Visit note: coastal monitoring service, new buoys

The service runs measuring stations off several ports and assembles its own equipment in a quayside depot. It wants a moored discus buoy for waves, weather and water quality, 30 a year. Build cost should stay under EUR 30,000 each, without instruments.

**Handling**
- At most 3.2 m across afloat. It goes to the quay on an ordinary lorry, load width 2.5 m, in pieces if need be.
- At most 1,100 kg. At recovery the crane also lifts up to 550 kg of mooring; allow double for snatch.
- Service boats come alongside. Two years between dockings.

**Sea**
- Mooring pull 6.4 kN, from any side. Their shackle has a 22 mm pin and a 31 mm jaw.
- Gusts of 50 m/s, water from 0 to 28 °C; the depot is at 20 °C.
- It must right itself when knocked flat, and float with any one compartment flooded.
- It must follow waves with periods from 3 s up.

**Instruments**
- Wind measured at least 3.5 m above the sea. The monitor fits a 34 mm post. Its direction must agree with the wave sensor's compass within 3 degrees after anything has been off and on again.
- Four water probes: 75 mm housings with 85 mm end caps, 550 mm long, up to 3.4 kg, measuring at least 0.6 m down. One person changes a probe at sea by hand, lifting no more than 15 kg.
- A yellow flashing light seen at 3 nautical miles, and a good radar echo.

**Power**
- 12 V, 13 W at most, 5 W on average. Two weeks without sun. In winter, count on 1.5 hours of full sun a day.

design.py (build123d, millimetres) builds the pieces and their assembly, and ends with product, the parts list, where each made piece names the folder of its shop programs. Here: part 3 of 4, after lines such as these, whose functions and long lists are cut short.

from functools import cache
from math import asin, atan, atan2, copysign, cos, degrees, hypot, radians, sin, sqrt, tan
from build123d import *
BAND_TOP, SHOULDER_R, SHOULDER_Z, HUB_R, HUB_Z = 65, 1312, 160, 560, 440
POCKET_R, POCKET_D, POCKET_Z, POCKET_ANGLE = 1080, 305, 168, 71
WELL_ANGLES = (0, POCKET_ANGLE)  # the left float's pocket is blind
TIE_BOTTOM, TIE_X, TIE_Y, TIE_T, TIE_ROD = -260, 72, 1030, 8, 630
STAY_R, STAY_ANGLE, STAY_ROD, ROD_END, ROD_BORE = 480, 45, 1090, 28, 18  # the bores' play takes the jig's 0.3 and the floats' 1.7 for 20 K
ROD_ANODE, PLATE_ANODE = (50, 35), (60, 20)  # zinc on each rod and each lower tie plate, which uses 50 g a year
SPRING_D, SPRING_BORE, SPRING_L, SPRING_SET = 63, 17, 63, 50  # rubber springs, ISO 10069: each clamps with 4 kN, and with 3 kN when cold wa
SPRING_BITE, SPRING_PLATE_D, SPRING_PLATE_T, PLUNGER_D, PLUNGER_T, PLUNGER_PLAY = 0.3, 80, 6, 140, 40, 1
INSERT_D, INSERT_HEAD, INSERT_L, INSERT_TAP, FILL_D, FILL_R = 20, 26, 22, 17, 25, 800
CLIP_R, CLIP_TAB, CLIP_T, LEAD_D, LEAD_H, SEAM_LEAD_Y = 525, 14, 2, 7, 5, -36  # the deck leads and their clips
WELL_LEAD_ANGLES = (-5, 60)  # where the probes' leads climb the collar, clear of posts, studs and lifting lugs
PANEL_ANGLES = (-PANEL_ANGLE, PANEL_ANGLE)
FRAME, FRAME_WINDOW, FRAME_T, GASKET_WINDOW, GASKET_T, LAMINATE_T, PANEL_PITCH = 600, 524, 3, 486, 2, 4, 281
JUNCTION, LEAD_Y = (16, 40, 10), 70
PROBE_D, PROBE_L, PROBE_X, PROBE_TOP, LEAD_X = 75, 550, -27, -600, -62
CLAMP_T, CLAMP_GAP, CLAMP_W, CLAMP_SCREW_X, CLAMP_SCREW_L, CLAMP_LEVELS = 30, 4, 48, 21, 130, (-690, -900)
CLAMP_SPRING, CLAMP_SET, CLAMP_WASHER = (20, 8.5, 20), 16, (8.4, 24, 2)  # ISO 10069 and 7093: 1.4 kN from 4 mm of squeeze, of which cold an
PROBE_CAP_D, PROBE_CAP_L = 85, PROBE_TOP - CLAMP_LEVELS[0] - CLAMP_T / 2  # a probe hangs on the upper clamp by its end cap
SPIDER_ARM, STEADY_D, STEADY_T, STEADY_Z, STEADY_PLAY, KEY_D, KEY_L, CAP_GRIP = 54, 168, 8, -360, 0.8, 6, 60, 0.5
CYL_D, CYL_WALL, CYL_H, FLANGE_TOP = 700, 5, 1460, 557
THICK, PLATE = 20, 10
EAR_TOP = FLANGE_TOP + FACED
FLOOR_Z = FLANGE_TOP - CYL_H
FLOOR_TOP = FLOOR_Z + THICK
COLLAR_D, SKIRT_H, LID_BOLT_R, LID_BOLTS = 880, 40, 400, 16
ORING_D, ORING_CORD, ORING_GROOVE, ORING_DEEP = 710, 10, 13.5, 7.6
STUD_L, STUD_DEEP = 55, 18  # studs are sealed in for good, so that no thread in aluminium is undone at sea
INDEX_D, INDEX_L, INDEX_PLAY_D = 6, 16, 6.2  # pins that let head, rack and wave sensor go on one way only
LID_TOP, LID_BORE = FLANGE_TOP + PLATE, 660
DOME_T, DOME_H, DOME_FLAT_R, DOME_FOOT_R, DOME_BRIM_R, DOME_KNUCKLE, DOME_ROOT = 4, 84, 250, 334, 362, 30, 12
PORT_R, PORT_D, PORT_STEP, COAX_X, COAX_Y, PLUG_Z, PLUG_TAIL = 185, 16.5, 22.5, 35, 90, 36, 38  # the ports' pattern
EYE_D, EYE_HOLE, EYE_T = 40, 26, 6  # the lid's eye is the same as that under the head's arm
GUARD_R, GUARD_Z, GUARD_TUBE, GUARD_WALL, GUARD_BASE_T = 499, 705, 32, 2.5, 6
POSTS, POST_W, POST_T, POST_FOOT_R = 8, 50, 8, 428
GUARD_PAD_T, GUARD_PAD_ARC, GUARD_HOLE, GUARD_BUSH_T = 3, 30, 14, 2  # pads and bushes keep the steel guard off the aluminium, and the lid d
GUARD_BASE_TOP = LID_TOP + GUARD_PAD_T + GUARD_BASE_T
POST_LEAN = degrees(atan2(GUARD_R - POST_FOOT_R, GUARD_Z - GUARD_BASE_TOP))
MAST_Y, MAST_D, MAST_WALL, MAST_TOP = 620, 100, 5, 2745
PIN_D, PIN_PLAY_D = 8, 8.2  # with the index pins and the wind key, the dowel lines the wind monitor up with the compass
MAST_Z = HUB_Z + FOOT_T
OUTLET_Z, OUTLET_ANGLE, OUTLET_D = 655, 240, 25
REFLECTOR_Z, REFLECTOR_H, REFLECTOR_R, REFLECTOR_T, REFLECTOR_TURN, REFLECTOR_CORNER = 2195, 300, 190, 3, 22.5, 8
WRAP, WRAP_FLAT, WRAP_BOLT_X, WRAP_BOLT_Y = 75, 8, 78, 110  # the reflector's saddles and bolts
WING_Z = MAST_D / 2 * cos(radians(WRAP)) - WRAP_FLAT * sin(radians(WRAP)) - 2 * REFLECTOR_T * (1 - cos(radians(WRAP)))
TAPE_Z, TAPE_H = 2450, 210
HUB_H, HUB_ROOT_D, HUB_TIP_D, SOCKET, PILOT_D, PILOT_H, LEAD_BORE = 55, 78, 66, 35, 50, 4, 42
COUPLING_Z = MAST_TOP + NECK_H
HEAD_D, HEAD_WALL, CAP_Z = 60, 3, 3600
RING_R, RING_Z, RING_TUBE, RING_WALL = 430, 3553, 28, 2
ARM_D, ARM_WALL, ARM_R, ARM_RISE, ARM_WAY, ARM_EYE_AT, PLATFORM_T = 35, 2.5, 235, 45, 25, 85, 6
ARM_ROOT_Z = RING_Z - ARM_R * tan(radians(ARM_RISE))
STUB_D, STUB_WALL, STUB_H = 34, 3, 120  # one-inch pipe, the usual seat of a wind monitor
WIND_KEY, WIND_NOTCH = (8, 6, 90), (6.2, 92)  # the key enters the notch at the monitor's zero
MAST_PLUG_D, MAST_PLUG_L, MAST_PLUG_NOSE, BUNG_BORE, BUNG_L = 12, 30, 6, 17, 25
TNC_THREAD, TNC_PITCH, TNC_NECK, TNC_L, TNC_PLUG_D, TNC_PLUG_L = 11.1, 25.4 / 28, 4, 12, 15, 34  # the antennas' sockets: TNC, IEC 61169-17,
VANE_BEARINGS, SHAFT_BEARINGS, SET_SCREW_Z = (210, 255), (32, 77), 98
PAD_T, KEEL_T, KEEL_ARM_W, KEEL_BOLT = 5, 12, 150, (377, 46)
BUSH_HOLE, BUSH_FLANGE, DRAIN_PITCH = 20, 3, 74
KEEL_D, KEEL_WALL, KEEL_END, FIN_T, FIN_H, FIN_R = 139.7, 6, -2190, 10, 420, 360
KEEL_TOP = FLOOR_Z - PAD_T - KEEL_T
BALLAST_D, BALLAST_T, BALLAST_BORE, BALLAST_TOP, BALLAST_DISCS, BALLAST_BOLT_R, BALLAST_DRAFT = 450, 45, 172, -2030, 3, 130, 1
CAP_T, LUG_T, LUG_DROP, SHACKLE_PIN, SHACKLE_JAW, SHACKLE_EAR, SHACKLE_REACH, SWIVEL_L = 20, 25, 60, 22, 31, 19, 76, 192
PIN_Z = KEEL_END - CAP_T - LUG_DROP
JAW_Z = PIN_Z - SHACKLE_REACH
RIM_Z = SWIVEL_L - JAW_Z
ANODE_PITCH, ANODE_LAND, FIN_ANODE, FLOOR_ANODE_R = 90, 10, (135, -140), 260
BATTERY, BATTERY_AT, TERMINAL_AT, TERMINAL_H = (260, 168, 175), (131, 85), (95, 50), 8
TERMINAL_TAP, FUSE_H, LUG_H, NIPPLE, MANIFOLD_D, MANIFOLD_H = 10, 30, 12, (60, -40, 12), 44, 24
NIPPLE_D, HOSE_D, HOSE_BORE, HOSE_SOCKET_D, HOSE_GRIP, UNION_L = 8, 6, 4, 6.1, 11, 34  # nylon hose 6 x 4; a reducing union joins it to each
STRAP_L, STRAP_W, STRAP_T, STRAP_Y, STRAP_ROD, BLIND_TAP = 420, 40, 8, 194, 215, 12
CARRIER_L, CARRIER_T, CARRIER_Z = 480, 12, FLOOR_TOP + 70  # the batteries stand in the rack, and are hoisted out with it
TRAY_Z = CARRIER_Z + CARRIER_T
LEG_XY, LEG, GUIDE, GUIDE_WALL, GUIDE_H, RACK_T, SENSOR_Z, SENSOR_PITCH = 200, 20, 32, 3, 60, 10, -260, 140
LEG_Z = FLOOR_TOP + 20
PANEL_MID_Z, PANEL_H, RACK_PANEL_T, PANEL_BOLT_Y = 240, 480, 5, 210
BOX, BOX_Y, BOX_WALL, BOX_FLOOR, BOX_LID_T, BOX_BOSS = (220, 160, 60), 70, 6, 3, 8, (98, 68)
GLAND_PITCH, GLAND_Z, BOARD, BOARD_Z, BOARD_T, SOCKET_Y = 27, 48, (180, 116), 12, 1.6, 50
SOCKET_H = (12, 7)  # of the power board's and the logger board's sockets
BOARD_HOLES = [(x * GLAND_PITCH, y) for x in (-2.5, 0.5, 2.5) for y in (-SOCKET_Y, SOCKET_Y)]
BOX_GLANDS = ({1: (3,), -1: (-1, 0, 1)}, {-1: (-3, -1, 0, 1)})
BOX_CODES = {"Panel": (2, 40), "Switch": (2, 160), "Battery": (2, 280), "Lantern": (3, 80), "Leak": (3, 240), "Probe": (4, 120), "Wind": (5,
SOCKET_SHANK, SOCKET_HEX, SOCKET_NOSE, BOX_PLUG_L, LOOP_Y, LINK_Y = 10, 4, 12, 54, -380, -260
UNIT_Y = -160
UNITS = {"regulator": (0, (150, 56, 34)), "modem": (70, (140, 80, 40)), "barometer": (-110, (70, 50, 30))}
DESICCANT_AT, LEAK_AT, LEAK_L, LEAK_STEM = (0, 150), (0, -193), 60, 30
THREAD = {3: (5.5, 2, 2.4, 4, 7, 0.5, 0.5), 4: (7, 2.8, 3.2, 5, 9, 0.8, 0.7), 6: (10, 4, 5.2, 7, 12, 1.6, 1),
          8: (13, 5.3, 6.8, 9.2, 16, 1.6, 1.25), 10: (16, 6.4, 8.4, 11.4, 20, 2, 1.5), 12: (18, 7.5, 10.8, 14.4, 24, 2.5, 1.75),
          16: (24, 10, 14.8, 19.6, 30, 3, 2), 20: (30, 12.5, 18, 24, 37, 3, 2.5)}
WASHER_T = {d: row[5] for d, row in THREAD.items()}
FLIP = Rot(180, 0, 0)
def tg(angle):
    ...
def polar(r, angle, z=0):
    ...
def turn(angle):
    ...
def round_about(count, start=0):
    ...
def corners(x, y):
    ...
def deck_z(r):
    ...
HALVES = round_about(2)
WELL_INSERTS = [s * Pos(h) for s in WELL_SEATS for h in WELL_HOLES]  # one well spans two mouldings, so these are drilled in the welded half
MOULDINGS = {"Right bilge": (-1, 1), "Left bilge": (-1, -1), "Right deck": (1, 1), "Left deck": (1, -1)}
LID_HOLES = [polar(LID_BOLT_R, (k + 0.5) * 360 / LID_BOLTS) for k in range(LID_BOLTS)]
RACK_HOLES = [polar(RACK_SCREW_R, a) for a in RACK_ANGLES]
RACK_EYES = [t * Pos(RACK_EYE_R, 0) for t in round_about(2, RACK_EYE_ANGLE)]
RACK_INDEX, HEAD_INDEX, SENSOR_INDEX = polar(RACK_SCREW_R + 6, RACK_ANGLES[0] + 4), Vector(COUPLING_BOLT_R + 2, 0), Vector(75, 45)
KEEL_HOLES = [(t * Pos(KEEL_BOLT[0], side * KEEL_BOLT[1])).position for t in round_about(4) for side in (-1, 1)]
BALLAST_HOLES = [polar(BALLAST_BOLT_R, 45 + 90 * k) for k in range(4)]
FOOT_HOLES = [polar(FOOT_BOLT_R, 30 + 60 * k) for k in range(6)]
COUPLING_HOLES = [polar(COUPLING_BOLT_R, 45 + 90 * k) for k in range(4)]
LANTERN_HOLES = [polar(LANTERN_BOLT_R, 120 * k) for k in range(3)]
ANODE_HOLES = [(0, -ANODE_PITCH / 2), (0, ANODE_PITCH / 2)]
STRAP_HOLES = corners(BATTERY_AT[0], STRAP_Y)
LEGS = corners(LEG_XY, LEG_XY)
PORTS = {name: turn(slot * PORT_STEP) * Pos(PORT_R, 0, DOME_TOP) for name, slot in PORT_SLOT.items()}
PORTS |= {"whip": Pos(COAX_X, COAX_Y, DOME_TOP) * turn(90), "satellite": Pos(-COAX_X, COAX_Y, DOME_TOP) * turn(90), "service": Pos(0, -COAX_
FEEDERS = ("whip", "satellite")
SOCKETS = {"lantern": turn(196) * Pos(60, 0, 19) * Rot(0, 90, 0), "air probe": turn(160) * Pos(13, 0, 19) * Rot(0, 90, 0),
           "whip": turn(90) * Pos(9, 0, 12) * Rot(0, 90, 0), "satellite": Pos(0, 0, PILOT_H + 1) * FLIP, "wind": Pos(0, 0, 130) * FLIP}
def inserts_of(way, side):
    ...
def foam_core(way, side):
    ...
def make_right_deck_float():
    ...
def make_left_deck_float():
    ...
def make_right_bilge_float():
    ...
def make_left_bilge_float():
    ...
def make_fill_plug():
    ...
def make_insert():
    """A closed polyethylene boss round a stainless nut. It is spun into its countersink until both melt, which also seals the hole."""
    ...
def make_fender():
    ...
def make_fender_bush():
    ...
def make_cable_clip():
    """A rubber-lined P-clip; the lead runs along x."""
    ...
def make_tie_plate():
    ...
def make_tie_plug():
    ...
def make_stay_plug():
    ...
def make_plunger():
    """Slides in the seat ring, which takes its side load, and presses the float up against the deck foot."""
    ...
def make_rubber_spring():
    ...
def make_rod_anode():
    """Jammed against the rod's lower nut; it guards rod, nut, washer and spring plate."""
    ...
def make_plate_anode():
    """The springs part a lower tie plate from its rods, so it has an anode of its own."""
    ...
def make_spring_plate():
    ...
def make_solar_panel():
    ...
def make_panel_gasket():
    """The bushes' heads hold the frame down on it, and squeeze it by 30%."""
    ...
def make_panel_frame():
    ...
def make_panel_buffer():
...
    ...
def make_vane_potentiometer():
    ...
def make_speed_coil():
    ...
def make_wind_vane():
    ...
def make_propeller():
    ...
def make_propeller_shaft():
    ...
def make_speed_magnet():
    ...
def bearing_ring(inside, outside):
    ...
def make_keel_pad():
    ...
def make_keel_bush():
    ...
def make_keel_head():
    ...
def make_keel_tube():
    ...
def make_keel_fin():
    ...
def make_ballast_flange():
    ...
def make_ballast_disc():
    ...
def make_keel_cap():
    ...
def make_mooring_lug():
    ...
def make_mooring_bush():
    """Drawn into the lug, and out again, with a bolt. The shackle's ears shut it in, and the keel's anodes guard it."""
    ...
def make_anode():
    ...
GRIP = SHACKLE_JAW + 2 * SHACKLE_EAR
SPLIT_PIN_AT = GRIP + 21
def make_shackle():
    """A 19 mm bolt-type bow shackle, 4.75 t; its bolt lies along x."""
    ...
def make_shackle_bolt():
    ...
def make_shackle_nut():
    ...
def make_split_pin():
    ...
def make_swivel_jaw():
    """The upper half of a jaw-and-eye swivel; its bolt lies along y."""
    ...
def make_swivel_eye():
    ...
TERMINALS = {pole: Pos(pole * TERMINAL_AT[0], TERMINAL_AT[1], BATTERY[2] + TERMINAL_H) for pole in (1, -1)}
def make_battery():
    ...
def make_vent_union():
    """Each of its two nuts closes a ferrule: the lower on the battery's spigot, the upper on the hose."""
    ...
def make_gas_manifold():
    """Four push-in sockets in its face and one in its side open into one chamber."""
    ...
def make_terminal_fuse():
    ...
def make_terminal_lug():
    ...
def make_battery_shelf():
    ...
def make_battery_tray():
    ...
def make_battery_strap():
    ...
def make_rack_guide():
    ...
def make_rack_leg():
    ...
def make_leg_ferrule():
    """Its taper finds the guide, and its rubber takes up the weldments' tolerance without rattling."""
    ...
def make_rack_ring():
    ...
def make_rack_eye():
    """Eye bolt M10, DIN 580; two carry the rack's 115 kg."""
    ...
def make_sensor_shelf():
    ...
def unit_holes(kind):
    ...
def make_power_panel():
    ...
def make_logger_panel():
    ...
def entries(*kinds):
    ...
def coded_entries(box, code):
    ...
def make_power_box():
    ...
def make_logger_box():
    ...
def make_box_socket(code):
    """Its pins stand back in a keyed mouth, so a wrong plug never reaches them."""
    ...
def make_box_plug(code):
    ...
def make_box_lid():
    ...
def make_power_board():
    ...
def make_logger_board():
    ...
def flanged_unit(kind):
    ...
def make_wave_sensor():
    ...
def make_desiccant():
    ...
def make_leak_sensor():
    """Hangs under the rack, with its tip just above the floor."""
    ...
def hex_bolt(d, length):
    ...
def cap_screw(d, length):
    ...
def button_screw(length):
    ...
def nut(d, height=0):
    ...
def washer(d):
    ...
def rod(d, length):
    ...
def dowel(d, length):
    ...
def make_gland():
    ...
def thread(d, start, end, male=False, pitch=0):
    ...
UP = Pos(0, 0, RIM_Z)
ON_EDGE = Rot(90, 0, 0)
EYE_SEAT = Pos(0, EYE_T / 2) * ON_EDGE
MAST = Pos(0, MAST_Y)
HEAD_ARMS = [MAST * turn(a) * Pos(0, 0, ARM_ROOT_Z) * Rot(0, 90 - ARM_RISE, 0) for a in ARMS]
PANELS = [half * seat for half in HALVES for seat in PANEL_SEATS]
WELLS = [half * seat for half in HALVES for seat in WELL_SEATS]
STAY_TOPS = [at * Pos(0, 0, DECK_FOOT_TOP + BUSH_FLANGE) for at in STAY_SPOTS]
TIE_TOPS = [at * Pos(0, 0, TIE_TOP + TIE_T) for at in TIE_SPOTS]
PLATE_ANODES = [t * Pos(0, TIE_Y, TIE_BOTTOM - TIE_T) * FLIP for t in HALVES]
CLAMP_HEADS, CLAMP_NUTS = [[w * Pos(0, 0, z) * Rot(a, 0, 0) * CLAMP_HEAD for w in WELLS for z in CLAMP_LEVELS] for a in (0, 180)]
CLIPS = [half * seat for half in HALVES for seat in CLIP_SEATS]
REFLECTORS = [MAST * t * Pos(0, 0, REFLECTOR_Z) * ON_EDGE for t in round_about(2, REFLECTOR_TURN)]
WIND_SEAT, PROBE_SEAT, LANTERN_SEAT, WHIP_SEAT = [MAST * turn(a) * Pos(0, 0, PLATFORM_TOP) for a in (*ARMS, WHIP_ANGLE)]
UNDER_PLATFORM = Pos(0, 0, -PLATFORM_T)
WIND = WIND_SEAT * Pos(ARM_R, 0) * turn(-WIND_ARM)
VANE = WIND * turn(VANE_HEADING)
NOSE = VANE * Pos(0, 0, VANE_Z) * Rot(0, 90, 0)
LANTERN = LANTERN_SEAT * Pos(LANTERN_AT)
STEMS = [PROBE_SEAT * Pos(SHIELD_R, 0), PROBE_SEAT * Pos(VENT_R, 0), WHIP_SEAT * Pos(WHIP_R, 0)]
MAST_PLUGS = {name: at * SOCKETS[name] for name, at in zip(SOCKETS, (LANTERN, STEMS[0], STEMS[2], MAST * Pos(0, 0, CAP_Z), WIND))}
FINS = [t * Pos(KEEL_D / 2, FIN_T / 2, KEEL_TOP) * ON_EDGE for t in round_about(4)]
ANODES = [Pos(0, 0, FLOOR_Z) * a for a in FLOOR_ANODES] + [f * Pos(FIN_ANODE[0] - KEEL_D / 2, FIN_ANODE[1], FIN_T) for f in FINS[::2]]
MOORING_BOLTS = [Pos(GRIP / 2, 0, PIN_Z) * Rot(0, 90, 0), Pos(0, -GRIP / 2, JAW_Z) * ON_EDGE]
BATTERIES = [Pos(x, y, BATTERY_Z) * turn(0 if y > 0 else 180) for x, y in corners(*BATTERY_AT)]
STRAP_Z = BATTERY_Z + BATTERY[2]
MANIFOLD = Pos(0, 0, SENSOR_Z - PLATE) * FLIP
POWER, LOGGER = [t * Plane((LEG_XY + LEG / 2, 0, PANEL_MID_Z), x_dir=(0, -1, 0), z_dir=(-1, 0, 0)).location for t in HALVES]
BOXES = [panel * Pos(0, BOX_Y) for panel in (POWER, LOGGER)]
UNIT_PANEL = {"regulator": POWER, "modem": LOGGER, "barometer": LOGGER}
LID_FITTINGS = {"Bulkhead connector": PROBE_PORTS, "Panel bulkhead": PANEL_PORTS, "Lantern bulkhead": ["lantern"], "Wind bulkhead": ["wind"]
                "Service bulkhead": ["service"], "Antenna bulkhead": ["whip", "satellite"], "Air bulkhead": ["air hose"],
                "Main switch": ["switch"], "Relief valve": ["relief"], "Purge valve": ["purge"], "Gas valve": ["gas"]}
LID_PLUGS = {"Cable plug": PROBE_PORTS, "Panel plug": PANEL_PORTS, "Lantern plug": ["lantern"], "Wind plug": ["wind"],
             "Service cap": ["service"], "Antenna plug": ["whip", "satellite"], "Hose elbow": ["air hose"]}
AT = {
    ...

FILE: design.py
    "Index pin": [at * Pos(0, 0, z - INDEX_L / 2) for at, z in ((Pos(RACK_INDEX), EAR_TOP), (MAST * Pos(HEAD_INDEX), COUPLING_Z), (Pos(SENSOR_INDEX), SENSOR_Z))],
    "Lid O-ring": [Pos(0, 0, FLANGE_TOP - ORING_DEEP / 2)], "Lid ring": [Pos(0, 0, FLANGE_TOP)], "Lid dome": [DOME_PLACE],
    "Lid handle": [t * HANDLE_SEAT for t in round_about(2, 90)], "Lid eye": [DOME_PLACE * EYE_SEAT],
    **{name: [PORTS[port] for port in ports] for name, ports in (LID_FITTINGS | LID_PLUGS).items()},
    "Bulkhead nut": [port * Pos(0, 0, -DOME_T) * FLIP for port in PORTS.values()],
    "Guard base": [Pos(0, 0, LID_TOP + GUARD_PAD_T)], "Guard ring": [Pos(0, 0, GUARD_Z)],
    "Guard pad": [t * Pos(0, 0, LID_TOP) for t in round_about(POSTS)],
    "Guard bush": [Pos(h) * Pos(0, 0, GUARD_BASE_TOP) for h in LID_HOLES],
    "Lid nut": [Pos(h) * Pos(0, 0, GUARD_BASE_TOP + GUARD_BUSH_T) for h in LID_HOLES],
    "Guard post": [t * Pos(POST_FOOT_R, 0, GUARD_BASE_TOP) * Rot(0, POST_LEAN, 0) for t in round_about(POSTS)],
    "Mast foot": [MAST * Pos(0, 0, HUB_Z)], "Mast tube": [MAST * Pos(0, 0, MAST_Z)], "Mast neck": [MAST * Pos(0, 0, MAST_TOP)],
    "Mast gusset": [MAST * t * Pos(MAST_D / 2, PLATFORM_T / 2, MAST_Z) * ON_EDGE for t in round_about(3)],
    "Grommet": [MAST * turn(OUTLET_ANGLE) * Pos(MAST_D / 2, 0, OUTLET_Z) * Rot(0, 90, 0)],
    "Reflective sleeve": [MAST * Pos(0, 0, TAPE_Z)], "Reflector half": REFLECTORS,
    "Reflector fin": [r * Pos(REFLECTOR_T / 2, 0, MAST_D / 2 + REFLECTOR_T) * Rot(0, -90, 0) for r in REFLECTORS],
    "Head hub": [MAST * Pos(0, 0, COUPLING_Z), MAST * Pos(0, 0, CAP_Z) * FLIP], "Head tube": [MAST * Pos(0, 0, HEAD_Z)],
    "Head arm": HEAD_ARMS, "Arm eye": [HEAD_ARMS[1] * Pos(ARM_D / 2, 0, ARM_EYE_AT) * Rot(0, 90, 0) * EYE_SEAT],
    "Wind platform": [WIND_SEAT * UNDER_PLATFORM], "Probe platform": [PROBE_SEAT * UNDER_PLATFORM],
    "Lantern platform": [LANTERN_SEAT * UNDER_PLATFORM], "Whip tab": [WHIP_SEAT * UNDER_PLATFORM],
    "Sensor ring": [MAST * Pos(0, 0, RING_Z)], "Wind stub": [WIND], "Wind key": [WIND * Pos(-(STUB_D + WIND_KEY[0]) / 2, 0)],
    "Mast plug": [at for name, at in MAST_PLUGS.items() if name not in FEEDERS], "Feeder plug": [MAST_PLUGS[name] for name in FEEDERS],
    "Lead bung": [MAST * Pos(0, 0, COUPLING_Z - 2 * PILOT_H)],
    "Arm grommet": [seat * Pos(ARM_R, 0) for seat in (PROBE_SEAT, LANTERN_SEAT)],
    "Air probe": STEMS[:1], "Pressure port": STEMS[1:2], "Whip antenna": STEMS[2:],
    "Stem nut": [s * UNDER_PLATFORM * FLIP for s in STEMS],
    "Satellite antenna": [MAST * Pos(0, 0, CAP_Z)],
    "Lantern base": [LANTERN], "Lantern lens": [LANTERN], "Lantern LED lamp": [LANTERN],
    "Wind post": [WIND], "Vane potentiometer": [WIND], "Speed coil": [WIND], "Wind vane": [VANE],
    "Vane bearing inner ring": [WIND * Pos(0, 0, z) for z in VANE_BEARINGS],
    "Vane bearing outer ring": [WIND * Pos(0, 0, z) for z in VANE_BEARINGS],
    "Shaft bearing inner ring": [NOSE * Pos(0, 0, z) for z in SHAFT_BEARINGS],
    "Shaft bearing outer ring": [NOSE * Pos(0, 0, z) for z in SHAFT_BEARINGS],
    "Propeller": [NOSE], "Propeller shaft": [NOSE], "Speed magnet": [NOSE],
    "Set screw": [WIND * Pos(STUB_D / 2 + 8, 0, SET_SCREW_Z) * Rot(0, 90, 0)],
    "Keel pad": [t * Pos(0, 0, FLOOR_Z - PAD_T) for t in round_about(4)],
    "Keel bush": [Pos(h) * Pos(0, 0, FLOOR_TOP) for h in KEEL_HOLES],
    "Keel head": [Pos(0, 0, KEEL_TOP)], "Keel tube": [Pos(0, 0, KEEL_END)], "Keel fin": FINS,
    "Ballast flange": [half * Pos(0, 0, BALLAST_TOP) for half in HALVES],
    "Ballast disc": [Pos(0, 0, BALLAST_TOP - (k + 1) * BALLAST_T) for k in range(BALLAST_DISCS)],
    "Keel cap": [Pos(0, 0, KEEL_END - CAP_T)], **{name: [Pos(-LUG_T / 2, 0, PIN_Z) * Plane.YZ.location] for name in ("Mooring lug", "Mooring bush")},
    "Anode": ANODES, "Anode screw": [a * Pos(*h, ANODE_LAND) for a in ANODES for h in ANODE_HOLES] + [a * Pos(0, 0, ANODE_LAND) for a in PLATE_ANODES],
    "Shackle": [Pos(0, 0, PIN_Z)], "Shackle bolt": MOORING_BOLTS,
    "Shackle nut": [b * Pos(0, 0, -GRIP) * FLIP for b in MOORING_BOLTS],
    "Split pin": [b * Pos(0, 0, -SPLIT_PIN_AT) * ON_EDGE for b in MOORING_BOLTS],
    "Swivel jaw": [Pos(0, 0, JAW_Z)], "Swivel eye": [Pos(0, 0, JAW_Z)],
    "Battery shelf": [Pos(0, 0, CARRIER_Z)], "Battery tray": [Pos(0, 0, TRAY_Z)], "Battery": BATTERIES, "Gas manifold": [MANIFOLD],
    "Vent union": [b * Pos(NIPPLE) * Pos(0, 0, BATTERY[2] - HOSE_GRIP) for b in BATTERIES],
    "Terminal fuse": [b * TERMINALS[1] for b in BATTERIES], "Terminal lug": [b * TERMINALS[-1] for b in BATTERIES],
    "Battery strap": [Pos(side * BATTERY_AT[0], 0, STRAP_Z) for side in (1, -1)],
    "Strap rod": [Pos(x, y, CARRIER_Z + STRAP_ROD) for x, y in STRAP_HOLES],
    "Leak sensor": [Pos(*LEAK_AT, CARRIER_Z) * FLIP], "Leak nut": [Pos(*LEAK_AT, TRAY_Z)],
    "Rack guide": [Pos(x, y, FLOOR_TOP) for x, y in LEGS], **{name: [Pos(x, y, LEG_Z) for x, y in LEGS] for name in ("Rack leg", "Leg ferrule")},
    "Rack ring": [Pos(0, 0, EAR_TOP)], "Sensor shelf": [Pos(0, 0, SENSOR_Z - PLATE)],
    "Rack eye": [at * Pos(0, 0, EAR_TOP + RACK_T) for at in RACK_EYES], "Eye nut": [at * Pos(0, 0, EAR_TOP) * FLIP for at in RACK_EYES],
    "Wave sensor": [Pos(0, 0, SENSOR_Z)], "Desiccant canister": [Pos(*DESICCANT_AT, SENSOR_Z)],
    "Sensor screw": [Pos(x, y, SENSOR_Z + 6) for x, y in corners(SENSOR_PITCH / 2, SENSOR_PITCH / 2)],
    "Power panel": [POWER * Pos(0, 0, -RACK_PANEL_T)], "Logger panel": [LOGGER * Pos(0, 0, -RACK_PANEL_T)],
    "Power box": BOXES[:1], "Logger box": BOXES[1:], "Box lid": [b * Pos(0, 0, BOX[2]) for b in BOXES],
    "Power board": [BOXES[0] * Pos(0, 0, BOARD_Z)], "Logger board": [BOXES[1] * Pos(0, 0, BOARD_Z)],
    "Board screw": [b * Pos(*h, BOARD_Z + BOARD_T) for b in BOXES for h in BOARD_HOLES],
    "Box screw": [b * Pos(*h, -RACK_PANEL_T) * FLIP for b in BOXES for h in corners(*BOX_BOSS)],
    "Box lid screw": [b * Pos(*h, BOX[2] + BOX_LID_T) for b in BOXES for h in corners(*BOX_BOSS)],
    "Gland": [b * at for b, rows in zip(BOXES, BOX_GLANDS) for at in entries(rows)],
    **{f"{code} box {kind}": [b * at for box, b in enumerate(BOXES) for at in coded_entries(box, code)] for code in BOX_CODES for kind in ("socket", "plug")},
    **{name: [UNIT_PANEL[kind] * Pos(UNITS[kind][0], UNIT_Y)] for name, kind in (("Charge regulator", "regulator"), ("Modem", "modem"), ("Barometer", "barometer"))},
    "Unit screw": [panel * Pos(*h, 3) for kind, panel in UNIT_PANEL.items() for h in unit_holes(kind)],
}


def fasten(name, d, heads=(), nuts=(), head="screw"):
    """Washers on the given faces, and on them the screws' heads and the nuts."""
    AT[f"{name} washer"] = [*heads, *nuts]
    for kind, faces in ((head, heads), ("nut", nuts)):
        if faces:
            AT[f"{name} {kind}"] = [at * Pos(0, 0, WASHER_T[d]) for at in faces]


def bolt_through(name, d, heads, grip):
    fasten(name, d, heads, [at * Pos(0, 0, -grip) * FLIP for at in heads], "bolt")


fasten("Rod", 16, nuts=[*STAY_TOPS, *TIE_TOPS, *[at * Pos(0, 0, SPRING_PLATE_T) for at in AT["Spring plate"]]])
fasten("Mast", 12, nuts=[MAST * Pos(h) * Pos(0, 0, MAST_Z) for h in FOOT_HOLES])
fasten("Head", 8, [AT["Head hub"][0] * Pos(h) * Pos(0, 0, PLATE) for h in COUPLING_HOLES])
fasten("Antenna", 8, [AT["Head hub"][1] * Pos(h) * Pos(0, 0, PLATE) for h in COUPLING_HOLES])
fasten("Lantern", 6, [LANTERN * Pos(h) * UNDER_PLATFORM * FLIP for h in LANTERN_HOLES])
fasten("Strap", 8, nuts=[Pos(x, y, STRAP_Z + STRAP_T) for x, y in STRAP_HOLES])
fasten("Rack", 8, [Pos(h) * Pos(0, 0, EAR_TOP + RACK_T) for h in RACK_HOLES])
bolt_through("Reflector", 6, [REFLECTORS[0] * Pos(x, y, WING_Z + REFLECTOR_T) for x, y in corners(WRAP_BOLT_X, WRAP_BOLT_Y)], 2 * (WING_Z + REFLECTOR_T))
bolt_through("Keel", 16, [at * Pos(0, 0, BUSH_FLANGE) for at in AT["Keel bush"]], BUSH_FLANGE + THICK + PAD_T + KEEL_T)
bolt_through("Ballast", 20, [Pos(h) * Pos(0, 0, BALLAST_TOP + KEEL_T) for h in BALLAST_HOLES], KEEL_T + BALLAST_DISCS * BALLAST_T)
fasten("Rack panel", 6, [p * Pos(x, y, -RACK_PANEL_T) * FLIP for p in (POWER, LOGGER) for x, y in corners(LEG_XY, PANEL_BOLT_Y)])


def placed(name, piece):
    return [piece.located(UP * at) for at in AT[name]]


# Cables
def spot(place, x=0, y=0, z=0):
    return (place * Pos(x, y, z)).position


def rounded(vector):
    return [round(v, 3) for v in vector]


def cable(d, finish, *way):
    """A cable on the hull along straight runs, its corners bent to 3.5 diameters or more."""
    way = [Vector(p) + Vector(0, 0, RIM_Z) for p in way]
    runs = [(b - a).normalized() for a, b in zip(way, way[1:])]
    through = [(way[0], runs[0])]
    for corner, before, after in zip(way[1:], runs, runs[1:]):
        if (bend := before.get_angle(after)) > 0.5:
            back = max(3.6 * d * tg(bend / 2), d)
            through += [(corner - before * back, before), (corner + after * back, after)]
    through.append((way[-1], runs[-1]))
    return {"d": d, "finish": finish, "through": [["hull", rounded(p), rounded(n)] for p, n in through]}

def to_plug(port):
    return [spot(PORTS[port], PLUG_TAIL + 45, 0, PLUG_Z), spot(PORTS[port], PLUG_TAIL, 0, PLUG_Z)]


def over_collar(angle, port):
    """From the deck up beside a post of the guard, and over the lid to its plug."""
    r = COLLAR_D / 2 + 12
    return [polar(r, angle, HUB_Z + LEAD_H), polar(r, angle, GUARD_BASE_TOP + 14), polar(DOME_BRIM_R - 10, angle, GUARD_BASE_TOP + 14), *to_plug(port)]


def through_clip(clip, start_r):
    return [spot(clip, start_r - CLIP_R, 0, LEAD_H), spot(clip, -30, 0, LEAD_H)]


def panel_lead(k):
    seat, (half, n) = PANELS[k], divmod(k, 2)
    return cable(LEAD_D, BLACK, spot(seat, -FRAME / 2 - JUNCTION[0], LEAD_Y, LEAD_H), spot(seat, -331, LEAD_Y, LEAD_H), *through_clip(CLIPS[4 * half + n], 574),
                 *over_collar(180 * half + PANEL_ANGLES[n], f"panel {k}"))


def probe_lead(k):
    well, (half, n) = WELLS[k], divmod(k, 2)
    lip = POCKET_R - POCKET_D / 2 + 5
    return cable(LEAD_D, BLACK, spot(well, PROBE_X, 0, PROBE_TOP), spot(well, PROBE_X, 0, STEADY_Z - 180), spot(well, LEAD_X, 0, STEADY_Z - 80), spot(well, LEAD_X, 0, 45),
                 polar(lip, 180 * half + WELL_ANGLES[n], deck_z(lip) + 6), *through_clip(CLIPS[4 * half + 2 + n], HUB_R), *over_collar(180 * half + WELL_LEAD_ANGLES[n], f"well {k}"))


def mast_lead(k, port, arm, side, *end):
    """From its plug under the guard ring into the mast, up that and out through an arm."""
    across, high, _ = polar(5.8, 60 * k)
    outlet, head = MAST * turn(OUTLET_ANGLE), MAST * turn(arm or 0)
    return cable(5, BLACK, *to_plug(port)[::-1], spot(outlet, 190, across, OUTLET_Z + high), spot(outlet, high, across, OUTLET_Z + high),
                 spot(outlet, high, across, ARM_ROOT_Z - 150), spot(head, 0, side, ARM_ROOT_Z - 60), *([spot(head, 0, side, ARM_ROOT_Z)] if arm else []), *end)


def out_of_arm(seat, side):
    """Up through the platform's grommet."""
    return [spot(seat, ARM_R, side, -16), spot(seat, ARM_R, side, 19)]


def onto(way, stem, radius):
    """The last run of a lead, which ends on the side of a round instrument."""
    centre = Vector(stem.position.X, stem.position.Y, way[-1].Z)
    return [*way, centre + (way[-1] - centre).normalized() * radius]


def plug_tail(name):
    return spot(MAST_PLUGS[name], 0, 0, TNC_PLUG_L if name in FEEDERS else MAST_PLUG_L)


def to_board(box, side, k, start=60):
    """From this far outside the box's wall through an entry, to its socket on the board."""
    x, top, box = k * GLAND_PITCH, BOARD_Z + BOARD_T + SOCKET_H[box], BOXES[box]
    return [spot(box, x, side * (BOX[1] / 2 + start), GLAND_Z), spot(box, x, side * SOCKET_Y, GLAND_Z), spot(box, x, side * SOCKET_Y, top)]


def under_lid(port, drop):
    return [spot(PORTS[port], 0, 0, -18), spot(PORTS[port], 0, 0, -18 - drop)]


def lid_lead(port, drop, box, k):
    """From the lid to its plug on a box, by a hanging loop that is still slack when the lanyard is taut."""
    plug = BOX[1] / 2 + BOX_PLUG_L
    loop = ((120, 170), (LOOP_Y, 170), (LOOP_Y, 100), (plug + 40, 100), (plug + 40, GLAND_Z), (plug, GLAND_Z))
    return cable(6, GREY, *under_lid(port, drop), *[spot(BOXES[box], k * GLAND_PITCH, y, z) for y, z in loop])


def from_below(box, k, shift=0):
    """Up to its plug through a slot of the sensor shelf; it stays plugged when the rack is lifted out."""
    return [spot(BOXES[box], k * GLAND_PITCH + shift, y, GLAND_Z) for y in (SENSOR_Z - PANEL_MID_Z - BOX_Y - 120, -BOX[1] / 2 - BOX_PLUG_L)]


def from_unit(kind, box, k, x):
    edge = UNIT_Y + UNITS[kind][1][1] / 2
    return cable(6, GREY, spot(UNIT_PANEL[kind], x, edge, 17), spot(UNIT_PANEL[kind], x, edge + 20, 17), *to_board(box, -1, k))


def to_unit(kind, port, x, finish):
    """From the lid to a unit's own socket, by a double loop that reaches as far as those of the boxes' leads."""
    loop = ((380, 210), (-160, 210), (-160, 150), (340, 150), (340, 85), (0, 85), (0, UNITS[kind][1][2]))
    return cable(5, finish, *under_lid(port, 60), *[spot(LOGGER, x, UNIT_Y + y, z) for y, z in loop])


def battery_wire(battery, k, pole):
    terminal = spot(battery * TERMINALS[pole], 0, 0, FUSE_H if pole > 0 else LUG_H)
    return cable(3.6, "red rubber" if pole > 0 else BLACK, terminal, terminal + Vector(0, 0, 60), *from_below(0, k, -2.3 * pole))


def gas_hose(union, inlet):
    start, end = spot(union, 0, 0, UNION_L - HOSE_GRIP), spot(MANIFOLD, 0, 0, MANIFOLD_H - HOSE_GRIP) + Vector(inlet)
    return cable(HOSE_D, "clear", start, start + Vector(0, 0, 60), end - Vector(0, 0, 60), end)


def vent_hose():
    """From the manifold round the shelf's edge to the lid's gas valve, by a hanging loop."""
    z = SENSOR_Z - PLATE - MANIFOLD_H / 2
    return cable(HOSE_D, "clear", (0, HOSE_GRIP - MANIFOLD_D / 2, z), (0, -226, z), (0, -226, 480), (0, -170, 480), (0, -170, -60), (-70, -170, -60), (-70, -170, 450),
                 *under_lid("gas", 70)[::-1])


def lanyard():
    """Polyester cord from the lid's eye to an eye of the rack; its splice and snap hook aren't drawn"""
    start, end = spot(DOME_PLACE, 0, 0, EYE_D), spot(AT["Rack eye"][0], -5, 0, 40)
    return cable(6, "#e0661c plastic", start, start - Vector(0, 0, 25), (50, 135, 560), (50, 135, 385), (120, 135, 385), (120, 135, end.Z), end)


BLACK, GREY = "black rubber", "grey rubber"


# Order of assembly
def copies(name, first=0, count=None):
    return [f"{name}-{k + 1}" for k in range(len(AT[name]))][first:None if count is None else first + count]


def heading(place, local=(0, 0, 1)):
    return rounded(spot(place, *local) - place.position)


def one_by_one(steps):
    return [{**step, "put": [copy]} for step in steps for copy in step["put"]]


def put(name, travel=0, first=0, count=None, local=(0, 0, 1)):
    """Steps that bring copies in along an axis of their own; those that come the same way go together."""
    ways = {}
    for copy, place in zip(copies(name, first, count), AT[name][first:]):
        ways.setdefault(tuple(heading(place, local)), []).append(copy)
    return [{"put": some, "from": list(way), "travel": travel} if travel else {"put": some} for way, some in ways.items()]


def group(name, steps, way=None, travel=0):
    return [{"group": name, "steps": steps}, {"put": [f"@{name}"], **({"from": list(way), "travel": travel} if way else {})}]


PROBES = ["Current profiler-1", "Water sonde-1", "Salinity probe-1", "Water sonde-2"]
OUT, BACK, DOWN, SIDE = (1, 0, 0), (-1, 0, 0), (0, 0, -1), (0, 1, 0)


def half_steps(k):
    """Each moulding takes its inserts, foam and plug; the four are lined up by their seam faces, and welded all round into one half.
    With the ways' plugs welded in, a jig on the seam face and the middle joint drills the four rods' holes, and a template in each well those of its inserts."""
    steps, inserts = [], k * len(AT["Insert"]) // 2
    for n, (name, (way, side)) in enumerate(MOULDINGS.items()):
        count = len(inserts_of(way, side))
        moulding = [*put(f"{name} float", 0, k, 1), *put("Insert", 30, inserts, count),
                    {"put": copies(f"{name} foam", k, 1), "in_place": "poured"}, *put("Fill plug", 20, 4 * k + n, 1)]
        steps += group(f"{name.lower()} float {k + 1}", moulding, (0, 0, 1), 500) if n else moulding
        inserts += count
    return [*steps, *put("Stay plug", 60, 4 * k, 4), *put("Tie plug", 300, 4 * k, 4), *put("Insert", 30, inserts, len(WELL_INSERTS))]


def holder_steps(k):
    stack = (("Clamp washer", 0), ("Clamp spring", 0), ("Clamp washer", 1), ("Clamp screw", 0), ("Clamp washer", 2), ("Clamp nut", 0))
    return [*put("Probe pole", 0, k, 1), *put("Pole steady", 400, k, 1), *put("Well spider", 30, k, 1), *put("Well handle", 30, k, 1),
            *put("Steady shoe", 620, k, 1, DOWN), *put("Shoe bush", 620, 3 * k, 3), *put("Shoe screw", 620, 3 * k, 3),
            *put("Well cover", 200, k, 1, (0, -1, 0)), *put("Pole cap", 30, k, 1, DOWN), *put("Clamp pin", 60, 2 * k, 2),
            {"put": copies("Probe clamp", 4 * k, 4)[::2], "from": heading(WELLS[k], SIDE), "travel": 150},
            {"put": [PROBES[k]], "from": heading(WELLS[k], (0, -1, 0)), "travel": 200},
            {"put": copies("Probe clamp", 4 * k, 4)[1::2], "from": heading(WELLS[k], (0, -1, 0)), "travel": 150},
            *[step for name, row in stack for step in put(name, 180, row * len(CLAMP_HEADS) + 2 * k, 2)]]


def panel_steps(k):
    kind, units = ("Power", "Logger")[k], (["Charge regulator"], ["Modem", "Barometer"])[k]
    fittings = [*put("Gland", 20, k * len(entries(BOX_GLANDS[0])), len(entries(BOX_GLANDS[k]))),
                *[step for code in BOX_CODES if coded_entries(k, code) for step in put(f"{code} box socket", 20)]]
    box = [*put(f"{kind} box"), *put(f"{kind} board", 60), *put("Board screw", 70, 6 * k, 6), *fittings,
           *put("Box lid", 20, k, 1), *put("Box lid screw", 25, 4 * k, 4)]
    return [*put(f"{kind} panel"), *group(f"{kind.lower()} box", box, heading(BOXES[k]), 30), *put("Box screw", 20, 4 * k, 4),
            *[step for unit in units for step in put(unit, 80)], *put("Unit screw", 80, 2 * k, 2 * len(units))]


def plug_steps(side):
    """The upper plugs (side 1) come straight down; the lower ones down between the boxes, across and up."""
    return [{"put": [copy], "from": [0, 0, 1], "travel": 240} if side > 0 else {"put": [copy], "path": [[0, 0, -20], [-round(at.position.X / 2), 0, 0], [0, 0, 480]]}
            for code in BOX_CODES for copy, at in zip(copies(f"{code} box plug"), AT[f"{code} box plug"]) if heading(at)[2] * side > 0]


def from_side(name, drop, axis, travel):
    """Copies that come in between the rack's legs, along x (axis 0) or y (axis 1), and are then set down."""
    return [{"put": [copy], "path": [[0, 0, drop], [copysign(travel, v) * (k == axis) for k, v in enumerate(at.position)]]} for copy, at in zip(copies(name), AT[name])]


def bolt_steps(name, travel, head="bolt"):
    count = len(AT[f"{name} {head}"])
    nuts = [*put(f"{name} washer", travel, count), *put(f"{name} nut", travel)] if head == "bolt" else []
    return one_by_one([*put(f"{name} washer", travel, 0, count), *put(f"{name} {head}", travel), *nuts])


def each(names, *others):
    """Joins of every copy in names to each of the others; the last word is the kind of join."""
    return [[a, b, others[-1]] for a in names for b in others[:-1]]


def pairs(first, second, how):
    return [[a, b, how] for a, b in zip(first, second)]


def made(material, finish, **more):
    return {"material": material, "finish": finish, **more}


def bought(name, finish, grams=0, **more):
    return {"bought": name, "finish": finish, **({"grams": grams} if grams else {}), **more}


def a4(name):
    return bought(name, STAINLESS, material=STEEL_316)


MARINE = "aluminium 5052-H32"
ALLOY, STEEL_316, STEEL, ACETAL, EPDM = "aluminium 6061-T6", "stainless steel 316", "mild steel S235", "acetal (POM)", "rubber EPDM"
PHENOLIC, WEAR_STEEL = "phenolic laminate", "wear steel 450 HB"
SPONGE = "foam"  # closed-cell EPDM
YELLOW, WHITE, DARK, ORANGE, ANTIFOULING = "#f0b61e paint", "#eeeeea paint", "#2a241c paint", "#a3621c paint", "#26282a paint"
STAINLESS, BARE, GALVANISED, BROWN = "stainless steel", "aluminium", "zinc steel", "#4a3220 plastic"

if __name__ == "__main__":
    assembly = Compound(children=[
        *placed("Right deck float", make_right_deck_float()),  # Right deck float
        *placed("Left deck float", make_left_deck_float()),  # Left deck float
        *placed("Right bilge float", make_right_bilge_float()),  # Right bilge float
        *placed("Left bilge float", make_left_bilge_float()),  # Left bilge float
        *placed("Right deck foam", foam_core(1, 1)),  # Right deck foam
        *placed("Left deck foam", foam_core(1, -1)),  # Left deck foam
        *placed("Right bilge foam", foam_core(-1, 1)),  # Right bilge foam
        *placed("Left bilge foam", foam_core(-1, -1)),  # Left bilge foam
        *placed("Fill plug", make_fill_plug()),  # Fill plug
        *placed("Insert", make_insert()),  # Insert
        *placed("Fender", make_fender()),  # Fender
        *placed("Fender bush", make_fender_bush()),  # Fender bush
        *placed("Fender screw", button_screw(25)),  # Fender screw
        *placed("Cable clip", make_cable_clip()),  # Cable clip
        *placed("Clip screw", button_screw(16)),  # Clip screw
        *placed("Tie plate", make_tie_plate()),  # Tie plate
        *placed("Tie plug", make_tie_plug()),  # Tie plug
        *placed("Stay plug", make_stay_plug()),  # Stay plug
        *placed("Tie rod", rod(16, TIE_ROD)),  # Tie rod
        *placed("Stay rod", rod(16, STAY_ROD)),  # Stay rod
        *placed("Stay bush", make_keel_bush()),  # Stay bush
        *placed("Plunger", make_plunger()),  # Plunger
        *placed("Rubber spring", make_rubber_spring()),  # Rubber spring
        *placed("Spring plate", make_spring_plate()),  # Spring plate
        *placed("Rod washer", washer(16)),  # Rod washer
        *placed("Rod nut", nut(16)),  # Rod nut
        *placed("Rod anode", make_rod_anode()),  # Rod anode
        *placed("Plate anode", make_plate_anode()),  # Plate anode
        *placed("Solar panel", make_solar_panel()),  # Solar panel
        *placed("Panel gasket", make_panel_gasket()),  # Panel gasket
        *placed("Panel frame", make_panel_frame()),  # Panel frame
        *placed("Panel buffer", make_panel_buffer()),  # Panel buffer
        *placed("Panel bush", make_fender_bush()),  # Panel bush
        *placed("Panel screw", button_screw(25)),  # Panel screw
        *placed("Well cover", make_well_cover()),  # Well cover
        *placed("Well spider", make_well_spider()),  # Well spider
        *placed("Well handle", make_well_handle()),  # Well handle
        *placed("Well screw", cap_screw(6, 30)),  # Well screw
        *placed("Probe pole", make_probe_pole()),  # Probe pole
        *placed("Pole cap", make_pole_cap()),  # Pole cap
        *placed("Pole steady", make_pole_steady()),  # Pole steady
        *placed("Steady shoe", make_steady_shoe()),  # Steady shoe
        *placed("Shoe bush", make_fender_bush()),  # Shoe bush
        *placed("Shoe screw", button_screw(20)),  # Shoe screw
        *placed("Clamp pin", dowel(KEY_D, KEY_L)),  # Clamp pin
        *placed("Probe clamp", make_probe_clamp()),  # Probe clamp
        *placed("Clamp screw", cap_screw(8, CLAMP_SCREW_L)),  # Clamp screw
        *placed("Clamp washer", make_clamp_washer()),  # Clamp washer
        *placed("Clamp spring", make_clamp_spring()),  # Clamp spring
        *placed("Clamp nut", nut(8)),  # Clamp nut
        *placed("Current profiler", make_current_profiler()),  # Current profiler
        *placed("Salinity probe", make_salinity_probe()),  # Salinity probe
        *placed("Water sonde", make_water_sonde()),  # Water sonde
        *placed("Shell", make_shell()),  # Shell
        *placed("Floor", make_floor()),  # Floor
        *placed("Collar band", make_collar_band()),  # Collar band
        *placed("Flange", make_flange()),  # Flange
        *placed("Skirt", make_skirt()),  # Skirt
        *placed("Short skirt", make_short_skirt()),  # Short skirt
        *placed("Seat ring", make_seat_ring()),  # Seat ring
        *placed("Shell frame", make_shell_frame()),  # Shell frame
        *placed("Deck foot", make_deck_foot()),  # Deck foot
        *placed("Deck rib", make_deck_rib()),  # Deck rib
        *placed("Lifting lug", make_lifting_lug()),  # Lifting lug
        *placed("Tow lug", make_tow_lug()),  # Tow lug
        *placed("Mast shelf", make_mast_shelf()),  # Mast shelf
        *placed("Shelf web", make_shelf_web()),  # Shelf web
        *placed("Shelf sole", make_shelf_sole()),  # Shelf sole
        *placed("Shelf rib", make_shelf_rib()),  # Shelf rib
        *placed("Mast dowel", dowel(PIN_D, 24)),  # Mast dowel
        *placed("Mast stud", rod(12, STUD_L)),  # Mast stud
        *placed("Lid stud", rod(10, STUD_L)),  # Lid stud
        *placed("Index pin", dowel(INDEX_D, INDEX_L)),  # Index pin
        *placed("Lid O-ring", make_o_ring()),  # Lid O-ring
        *placed("Lid ring", make_lid_ring()),  # Lid ring
        *placed("Lid dome", make_lid_dome()),  # Lid dome
        *placed("Lid handle", make_lid_handle()),  # Lid handle
        *placed("Lid eye", make_pad_eye()),  # Lid eye
        *placed("Lid nut", make_lid_nut()),  # Lid nut
        *placed("Bulkhead connector", make_bulkhead()),  # Bulkhead connector
        *placed("Panel bulkhead", make_bulkhead()),  # Panel bulkhead
        *placed("Lantern bulkhead", make_bulkhead()),  # Lantern bulkhead
        *placed("Wind bulkhead", make_bulkhead()),  # Wind bulkhead
        *placed("Service bulkhead", make_bulkhead()),  # Service bulkhead
        *placed("Antenna bulkhead", make_bulkhead()),  # Antenna bulkhead
        *placed("Air bulkhead", make_bulkhead()),  # Air bulkhead
        *placed("Main switch", make_main_switch()),  # Main switch
        *placed("Relief valve", make_relief_valve()),  # Relief valve
        *placed("Purge valve", make_purge_valve()),  # Purge valve
        *placed("Gas valve", make_gas_valve()),  # Gas valve
        *placed("Bulkhead nut", nut(16, 8)),  # Bulkhead nut
        *placed("Cable plug", make_plug()),  # Cable plug
        *placed("Panel plug", make_plug()),  # Panel plug
        *placed("Lantern plug", make_plug()),  # Lantern plug
        *placed("Wind plug", make_plug()),  # Wind plug
        *placed("Antenna plug", make_plug()),  # Antenna plug
        *placed("Service cap", make_service_cap()),  # Service cap
        *placed("Hose elbow", make_plug()),  # Hose elbow
        *placed("Guard base", make_guard_base()),  # Guard base
        *placed("Guard post", make_guard_post()),  # Guard post
        *placed("Guard ring", make_guard_ring()),  # Guard ring
        *placed("Guard pad", make_guard_pad()),  # Guard pad
        *placed("Guard bush", make_guard_bush()),  # Guard bush
        *placed("Mast foot", make_mast_foot()),  # Mast foot
        *placed("Mast tube", make_mast_tube()),  # Mast tube
        *placed("Mast gusset", make_mast_gusset()),  # Mast gusset
        *placed("Mast neck", make_mast_neck()),  # Mast neck
        *placed("Mast washer", washer(12)),  # Mast washer
        *placed("Mast nut", nut(12)),  # Mast nut
        *placed("Lead bung", make_lead_bung()),  # Lead bung
        *placed("Grommet", make_grommet()),  # Grommet
        *placed("Reflective sleeve", make_reflective_sleeve()),  # Reflective sleeve
        *placed("Reflector half", make_reflector_half()),  # Reflector half
        *placed("Reflector fin", make_reflector_fin()),  # Reflector fin
        *placed("Reflector washer", washer(6)),  # Reflector washer
        *placed("Reflector bolt", hex_bolt(6, 20)),  # Reflector bolt
        *placed("Reflector nut", nut(6)),  # Reflector nut
        *placed("Head hub", make_head_hub()),  # Head hub
        *placed("Head tube", make_head_tube()),  # Head tube
        *placed("Head arm", make_head_arm()),  # Head arm
        *placed("Arm eye", make_pad_eye()),  # Arm eye
        *placed("Wind platform", make_wind_platform()),  # Wind platform
        *placed("Probe platform", make_probe_platform()),  # Probe platform
        *placed("Lantern platform", make_lantern_platform()),  # Lantern platform
        *placed("Whip tab", make_whip_tab()),  # Whip tab
        *placed("Sensor ring", make_sensor_ring()),  # Sensor ring
        *placed("Wind stub", make_wind_stub()),  # Wind stub
        *placed("Wind key", make_wind_key()),  # Wind key
        *placed("Mast plug", make_mast_plug()),  # Mast plug
        *placed("Feeder plug", make_feeder_plug()),  # Feeder plug
        *placed("Arm grommet", make_arm_grommet()),  # Arm grommet
        *placed("Head washer", washer(8)),  # Head washer
        *placed("Head screw", cap_screw(8, 25)),  # Head screw
        *placed("Air probe", make_air_probe()),  # Air probe
        *placed("Pressure port", make_pressure_port()),  # Pressure port
        *placed("Whip antenna", make_whip_antenna()),  # Whip antenna
        *placed("Stem nut", nut(12)),  # Stem nut
        *placed("Satellite antenna", make_satellite_antenna()),  # Satellite antenna
        *placed("Antenna washer", washer(8)),  # Antenna washer
        *placed("Antenna screw", cap_screw(8, 20)),  # Antenna screw
        *placed("Lantern base", make_lantern_base()),  # Lantern base
        *placed("Lantern lens", make_lantern_lens()),  # Lantern lens
        *placed("Lantern LED lamp", make_lantern_lamp()),  # Lantern LED lamp
        *placed("Lantern washer", washer(6)),  # Lantern washer
        *placed("Lantern screw", cap_screw(6, 20)),  # Lantern screw
        *placed("Wind post", make_wind_post()),  # Wind post
        *placed("Vane potentiometer", make_vane_potentiometer()),  # Vane potentiometer
        *placed("Speed coil", make_speed_coil()),  # Speed coil
        *placed("Wind vane", make_wind_vane()),  # Wind vane
        *placed("Vane bearing inner ring", bearing_ring(10, 12.9)),  # Vane bearing inner ring
        *placed("Vane bearing outer ring", bearing_ring(13, 19)),  # Vane bearing outer ring
        *placed("Shaft bearing inner ring", bearing_ring(4, 6.9)),  # Shaft bearing inner ring
        *placed("Shaft bearing outer ring", bearing_ring(7, 13)),  # Shaft bearing outer ring
        *placed("Propeller", make_propeller()),  # Propeller
        *placed("Propeller shaft", make_propeller_shaft()),  # Propeller shaft
        *placed("Speed magnet", make_speed_magnet()),  # Speed magnet
        *placed("Set screw", rod(6, 8)),  # Set screw
        *placed("Keel pad", make_keel_pad()),  # Keel pad
        *placed("Keel bush", make_keel_bush()),  # Keel bush
        *placed("Keel head", make_keel_head()),  # Keel head
        *placed("Keel tube", make_keel_tube()),  # Keel tube
        *placed("Keel fin", make_keel_fin()),  # Keel fin
        *placed("Keel washer", washer(16)),  # Keel washer
        *placed("Keel bolt", hex_bolt(16, 70)),  # Keel bolt
        *placed("Keel nut", nut(16)),  # Keel nut
        *placed("Ballast flange", make_ballast_flange()),  # Ballast flange
        *placed("Ballast disc", make_ballast_disc()),  # Ballast disc
        *placed("Ballast washer", washer(20)),  # Ballast washer
        *placed("Ballast bolt", hex_bolt(20, 180)),  # Ballast bolt
        *placed("Ballast nut", nut(20)),  # Ballast nut
        *placed("Keel cap", make_keel_cap()),  # Keel cap
        *placed("Mooring lug", make_mooring_lug()),  # Mooring lug
        *placed("Mooring bush", make_mooring_bush()),  # Mooring bush
        *placed("Anode", make_anode()),  # Anode
        *placed("Anode screw", cap_screw(8, 20)),  # Anode screw
        *placed("Shackle", make_shackle()),  # Shackle
        *placed("Shackle bolt", make_shackle_bolt()),  # Shackle bolt
        *placed("Shackle nut", make_shackle_nut()),  # Shackle nut
        *placed("Split pin", make_split_pin()),  # Split pin
        *placed("Swivel jaw", make_swivel_jaw()),  # Swivel jaw
        *placed("Swivel eye", make_swivel_eye()),  # Swivel eye
        *placed("Battery shelf", make_battery_shelf()),  # Battery shelf
        *placed("Battery tray", make_battery_tray()),  # Battery tray
        *placed("Battery", make_battery()),  # Battery
        *placed("Gas manifold", make_gas_manifold()),  # Gas manifold
        *placed("Vent union", make_vent_union()),  # Vent union
        *placed("Terminal fuse", make_terminal_fuse()),  # Terminal fuse
        *placed("Terminal lug", make_terminal_lug()),  # Terminal lug
        *placed("Battery strap", make_battery_strap()),  # Battery strap
        *placed("Strap rod", rod(8, STRAP_ROD)),  # Strap rod
        *placed("Strap washer", washer(8)),  # Strap washer
        *placed("Strap nut", nut(8)),  # Strap nut
        *placed("Leak sensor", make_leak_sensor()),  # Leak sensor
        *placed("Leak nut", nut(12)),  # Leak nut
        *placed("Rack guide", make_rack_guide()),  # Rack guide
        *placed("Rack leg", make_rack_leg()),  # Rack leg
        *placed("Leg ferrule", make_leg_ferrule()),  # Leg ferrule
        *placed("Rack ring", make_rack_ring()),  # Rack ring
        *placed("Rack eye", make_rack_eye()),  # Rack eye
        *placed("Eye nut", nut(10)),  # Eye nut
        *placed("Rack washer", washer(8)),  # Rack washer
        *placed("Rack screw", cap_screw(8, 30)),  # Rack screw
        *placed("Sensor shelf", make_sensor_shelf()),  # Sensor shelf
        *placed("Wave sensor", make_wave_sensor()),  # Wave sensor
        *placed("Sensor screw", cap_screw(6, 16)),  # Sensor screw
        *placed("Desiccant canister", make_desiccant()),  # Desiccant canister
        *placed("Power panel", make_power_panel()),  # Power panel
        *placed("Logger panel", make_logger_panel()),  # Logger panel
        *placed("Rack panel washer", washer(6)),  # Rack panel washer
        *placed("Rack panel screw", cap_screw(6, 20)),  # Rack panel screw
        *placed("Power box", make_power_box()),  # Power box
        *placed("Logger box", make_logger_box()),  # Logger box
        *placed("Box lid", make_box_lid()),  # Box lid
        *placed("Box screw", cap_screw(4, 12)),  # Box screw
        *placed("Box lid screw", cap_screw(4, 16)),  # Box lid screw
        *placed("Gland", make_gland()),  # Gland
        *placed("Panel box socket", make_box_socket("Panel")),  # Panel box socket
        *placed("Panel box plug", make_box_plug("Panel")),  # Panel box plug
        *placed("Switch box socket", make_box_socket("Switch")),  # Switch box socket
        *placed("Switch box plug", make_box_plug("Switch")),  # Switch box plug
        *placed("Battery box socket", make_box_socket("Battery")),  # Battery box socket
        *placed("Battery box plug", make_box_plug("Battery")),  # Battery box plug
        *placed("Lantern box socket", make_box_socket("Lantern")),  # Lantern box socket
        *placed("Lantern box plug", make_box_plug("Lantern")),  # Lantern box plug
        *placed("Leak box socket", make_box_socket("Leak")),  # Leak box socket
        *placed("Leak box plug", make_box_plug("Leak")),  # Leak box plug
        *placed("Probe box socket", make_box_socket("Probe")),  # Probe box socket
        *placed("Probe box plug", make_box_plug("Probe")),  # Probe box plug
        *placed("Wind box socket", make_box_socket("Wind")),  # Wind box socket
        *placed("Wind box plug", make_box_plug("Wind")),  # Wind box plug
        *placed("Service box socket", make_box_socket("Service")),  # Service box socket
        *placed("Service box plug", make_box_plug("Service")),  # Service box plug
        *placed("Power board", make_power_board()),  # Power board
        *placed("Logger board", make_logger_board()),  # Logger board
        *placed("Board screw", cap_screw(3, 8)),  # Board screw
        *placed("Charge regulator", flanged_unit("regulator")),  # Charge regulator
        *placed("Modem", flanged_unit("modem")),  # Modem
        *placed("Barometer", flanged_unit("barometer")),  # Barometer
        *placed("Unit screw", cap_screw(4, 8)),  # Unit screw
    ])

    MONITOR = "marine wind monitor 12 V 0.1 W, 140 mm propeller, 10 kilohm potentiometer"
    LAMP = "marine LED lantern 12 V 3 W with flasher and daylight switch, yellow, 4 nautical miles"
    HOUSING = f"{PROBE_D} mm housing with an {PROBE_CAP_D} mm end cap"
    SWIVEL = "jaw-and-eye mooring swivel 19 mm, 3.25 t, forged and galvanised"
    SHANK = [thread(16, (0, 0, 0), (0, 0, -18), True, 1.5)]
    NOSE_THREAD, PLUG_THREAD = [[thread(16, (0, 0, 10), (0, 0, 24), male, 1.5)] for male in (True, False)]
    BOX_NOSE, BOX_PLUG = [[thread(16, (0, 0, SOCKET_HEX), (0, 0, SOCKET_HEX + SOCKET_NOSE), male, 1.5)] for male in (True, False)]
    TERMINAL_SCREW = [thread(6, (0, 0, 0), (0, 0, 2 - TERMINAL_TAP), True)]
    STEM_THREAD = [thread(12, (0, 0, 0), (0, 0, -24), True)]
    SOCKET_THREAD = {name: [thread(TNC_THREAD, spot(at, 0, 0, TNC_NECK), spot(at, 0, 0, TNC_L), True, TNC_PITCH) if name in FEEDERS else
                            thread(8, at.position, spot(at, 0, 0, -MAST_PLUG_NOSE - 1), pitch=1)] for name, at in SOCKETS.items()}
    POLES = {"Panel": "2 poles 10 A", "Lantern": "3 poles 10 A", "Wind": "5 poles 5 A"}
    pieces = {
        **{f"{name} float": made("HDPE", "#f5bd22 plastic" if way > 0 else "#1e1d1b plastic") for name, (way, _) in MOULDINGS.items()},
        **{f"{name} foam": bought(f"two-part polyurethane resin, foams rigid at 32 kg/m3, charge for the {name.lower()} float", "#e6dcb4 plastic", 11500) for name in MOULDINGS},
        "Fill plug": made("HDPE", "#f5bd22 plastic"), "Fender": made(EPDM, BLACK),
        "Insert": bought("closed spin-weld boss 26 x 22, polyethylene moulded round a knurled A4 nut M6", "#f5bd22 plastic", 14, material="HDPE",
                         threads=[thread(6, (0, 0, 0), (0, 0, -INSERT_TAP))]),
        **{name: made(STEEL_316, STAINLESS) for name in ("Tie plate", "Spring plate", "Well spider", "Well handle", "Probe pole",
                                                         "Pole steady", "Guard base", "Guard post", "Guard ring")},
        **{name: made(STEEL_316, STAINLESS, folder="fender_bush") for name in ("Fender bush", "Panel bush", "Shoe bush")},
        "Rubber spring": bought(f"hollow rubber spring ISO 10069, 70 Shore, diameter {SPRING_D}, bore {SPRING_BORE}, free length {SPRING_L}", BLACK, material="rubber CR"),
        "Steady shoe": made(EPDM, BLACK), "Panel buffer": made(EPDM, BLACK),
        "Cable clip": a4("rubber-lined P-clip DIN 3016 for 7 mm, A4"), "Pole cap": bought("ribbed rubber bung for one-inch pipe, with a drain hole", BLACK, material=EPDM),
        "Solar panel": bought("marine solar panel 45 W, 17 V 2.6 A, 596 x 596, potted junction box", "#6683b4 plastic", 2800),
        "Panel gasket": made(SPONGE, BLACK), "Panel frame": made(MARINE, "#4a473c paint"),
        **{name: made(ACETAL, "black plastic") for name in ("Well cover", "Probe clamp", "Plunger")},
        **{name: made("HDPE", "black plastic") for name in ("Tie plug", "Stay plug")},
        "Rod anode": bought("zinc nut anode {} x {}, cast on a steel sleeve nut M16".format(*ROD_ANODE), "zinc", 480, material="zinc", threads=[thread(16, (0, 0, 0), (0, 0, ROD_ANODE[1]))]),
        "Plate anode": bought("zinc disc anode {} x {}, cast on a steel washer".format(*PLATE_ANODE), "zinc", 340, material="zinc"),
        "Clamp spring": bought("hollow polyether urethane spring ISO 10069, 90 Shore, diameter {}, bore {}, free length {}".format(*CLAMP_SPRING), "#b8402a rubber", material="TPU"),
        "Clamp washer": a4("large washer ISO 7093, {} x {} x {}, A4".format(*CLAMP_WASHER)),
        **{name: made(PHENOLIC, BROWN) for name in ("Keel pad", "Keel bush", "Guard pad", "Guard bush")}, "Stay bush": made(PHENOLIC, BROWN, folder="keel_bush"),
        "Current profiler": bought(f"acoustic current profiler 600 kHz, 12 V 1 W, RS-485, {HOUSING}", "#22406e plastic", 3000),
        "Salinity probe": bought(f"conductivity and temperature probe 12 V 0.2 W, RS-485, {HOUSING}", "light grey plastic", 3400),
        "Water sonde": bought(f"water quality sonde 12 V 0.5 W, RS-485, {HOUSING}: oxygen and pH, or turbidity and chlorophyll", "#2b5f8e plastic", 3200),
        **{name: made(MARINE, YELLOW) for name in ("Shell", "Floor", "Collar band", "Flange", "Skirt", "Short skirt", "Seat ring", "Shell frame", "Deck foot", "Deck rib",
                                                   "Lifting lug", "Tow lug", "Mast shelf", "Shelf web", "Shelf sole", "Shelf rib")},

        "Lid O-ring": bought(f"ORING {ORING_D}x{ORING_CORD}", BLACK, material=EPDM), "Lid ring": made(MARINE, WHITE), "Lid dome": made(MARINE, WHITE),
        "Lid handle": made(MARINE, DARK), "Lid eye": made(MARINE, WHITE, folder="pad_eye"), "Arm eye": made(MARINE, DARK, folder="pad_eye"),
        "Lid nut": bought("locking flange nut ISO 7043 M10, A4, waxed", STAINLESS, material=STEEL_316, threads=[thread(10, (0, 0, 0), (0, 0, THREAD[10][3]))]),
        **{name: bought(f"wet-mate bulkhead connector M16, keyed, {poles}, with face seal", BLACK, 60, threads=SHANK + NOSE_THREAD) for name, poles in {
            "Bulkhead connector": "4 poles 10 A", "Service bulkhead": "6 poles 5 A", **{f"{kind} bulkhead": poles for kind, poles in POLES.items()}}.items()},
        "Antenna bulkhead": bought("watertight coaxial bulkhead socket M16, 50 ohm to 3 GHz, with face seal", STAINLESS, 50, threads=SHANK + NOSE_THREAD),
        "Air bulkhead": bought("bulkhead hose coupling M16 with water stop and face seal", STAINLESS, 50, threads=SHANK + NOSE_THREAD),
        "Main switch": bought("watertight rotary switch M16, 12 V 10 A, with face seal", "black plastic", 70, threads=SHANK),
        "Relief valve": bought("pressure relief valve M16, opens at 0.1 bar, with face seal", STAINLESS, 90, threads=SHANK),
        "Purge valve": bought("capped purge and test valve M16, with face seal", STAINLESS, 60, threads=SHANK),
        "Gas valve": bought("watertight non-return vent valve M16 with flame arrester and push-in inlet for 6 mm hose, opens at 0.02 bar, with face seal", STAINLESS, 90, threads=SHANK),
        **{f"{kind} plug": bought(f"overmoulded right-angle plug, keyed, {poles}, with a locking sleeve", "black plastic", 40, threads=PLUG_THREAD)
           for kind, poles in {"Cable": "4 poles 10 A", "Antenna": "coaxial 50 ohm", **POLES}.items()},
        "Service cap": bought("watertight cap for a bulkhead connector M16", "black plastic", 15, threads=PLUG_THREAD),
        "Mast plug": bought("overmoulded straight plug M8, keyed, IP68, to suit its instrument", "black plastic", 8, threads=[thread(8, (0, 0, 0), (0, 0, -MAST_PLUG_NOSE), True, 1)]),
        "Feeder plug": bought("straight TNC plug, 50 ohm, IP68, crimped on 5 mm low-loss coaxial cable, with a sealing boot", "nickel", 18,
                              threads=[thread(TNC_THREAD, (0, 0, TNC_NECK), (0, 0, TNC_L), pitch=TNC_PITCH)]),
        "Lead bung": bought("slit rubber cable bung for a 42 mm bore", BLACK, material=EPDM),
        "Hose elbow": bought("barbed hose elbow with a union nut", "black plastic", 30, threads=PLUG_THREAD),
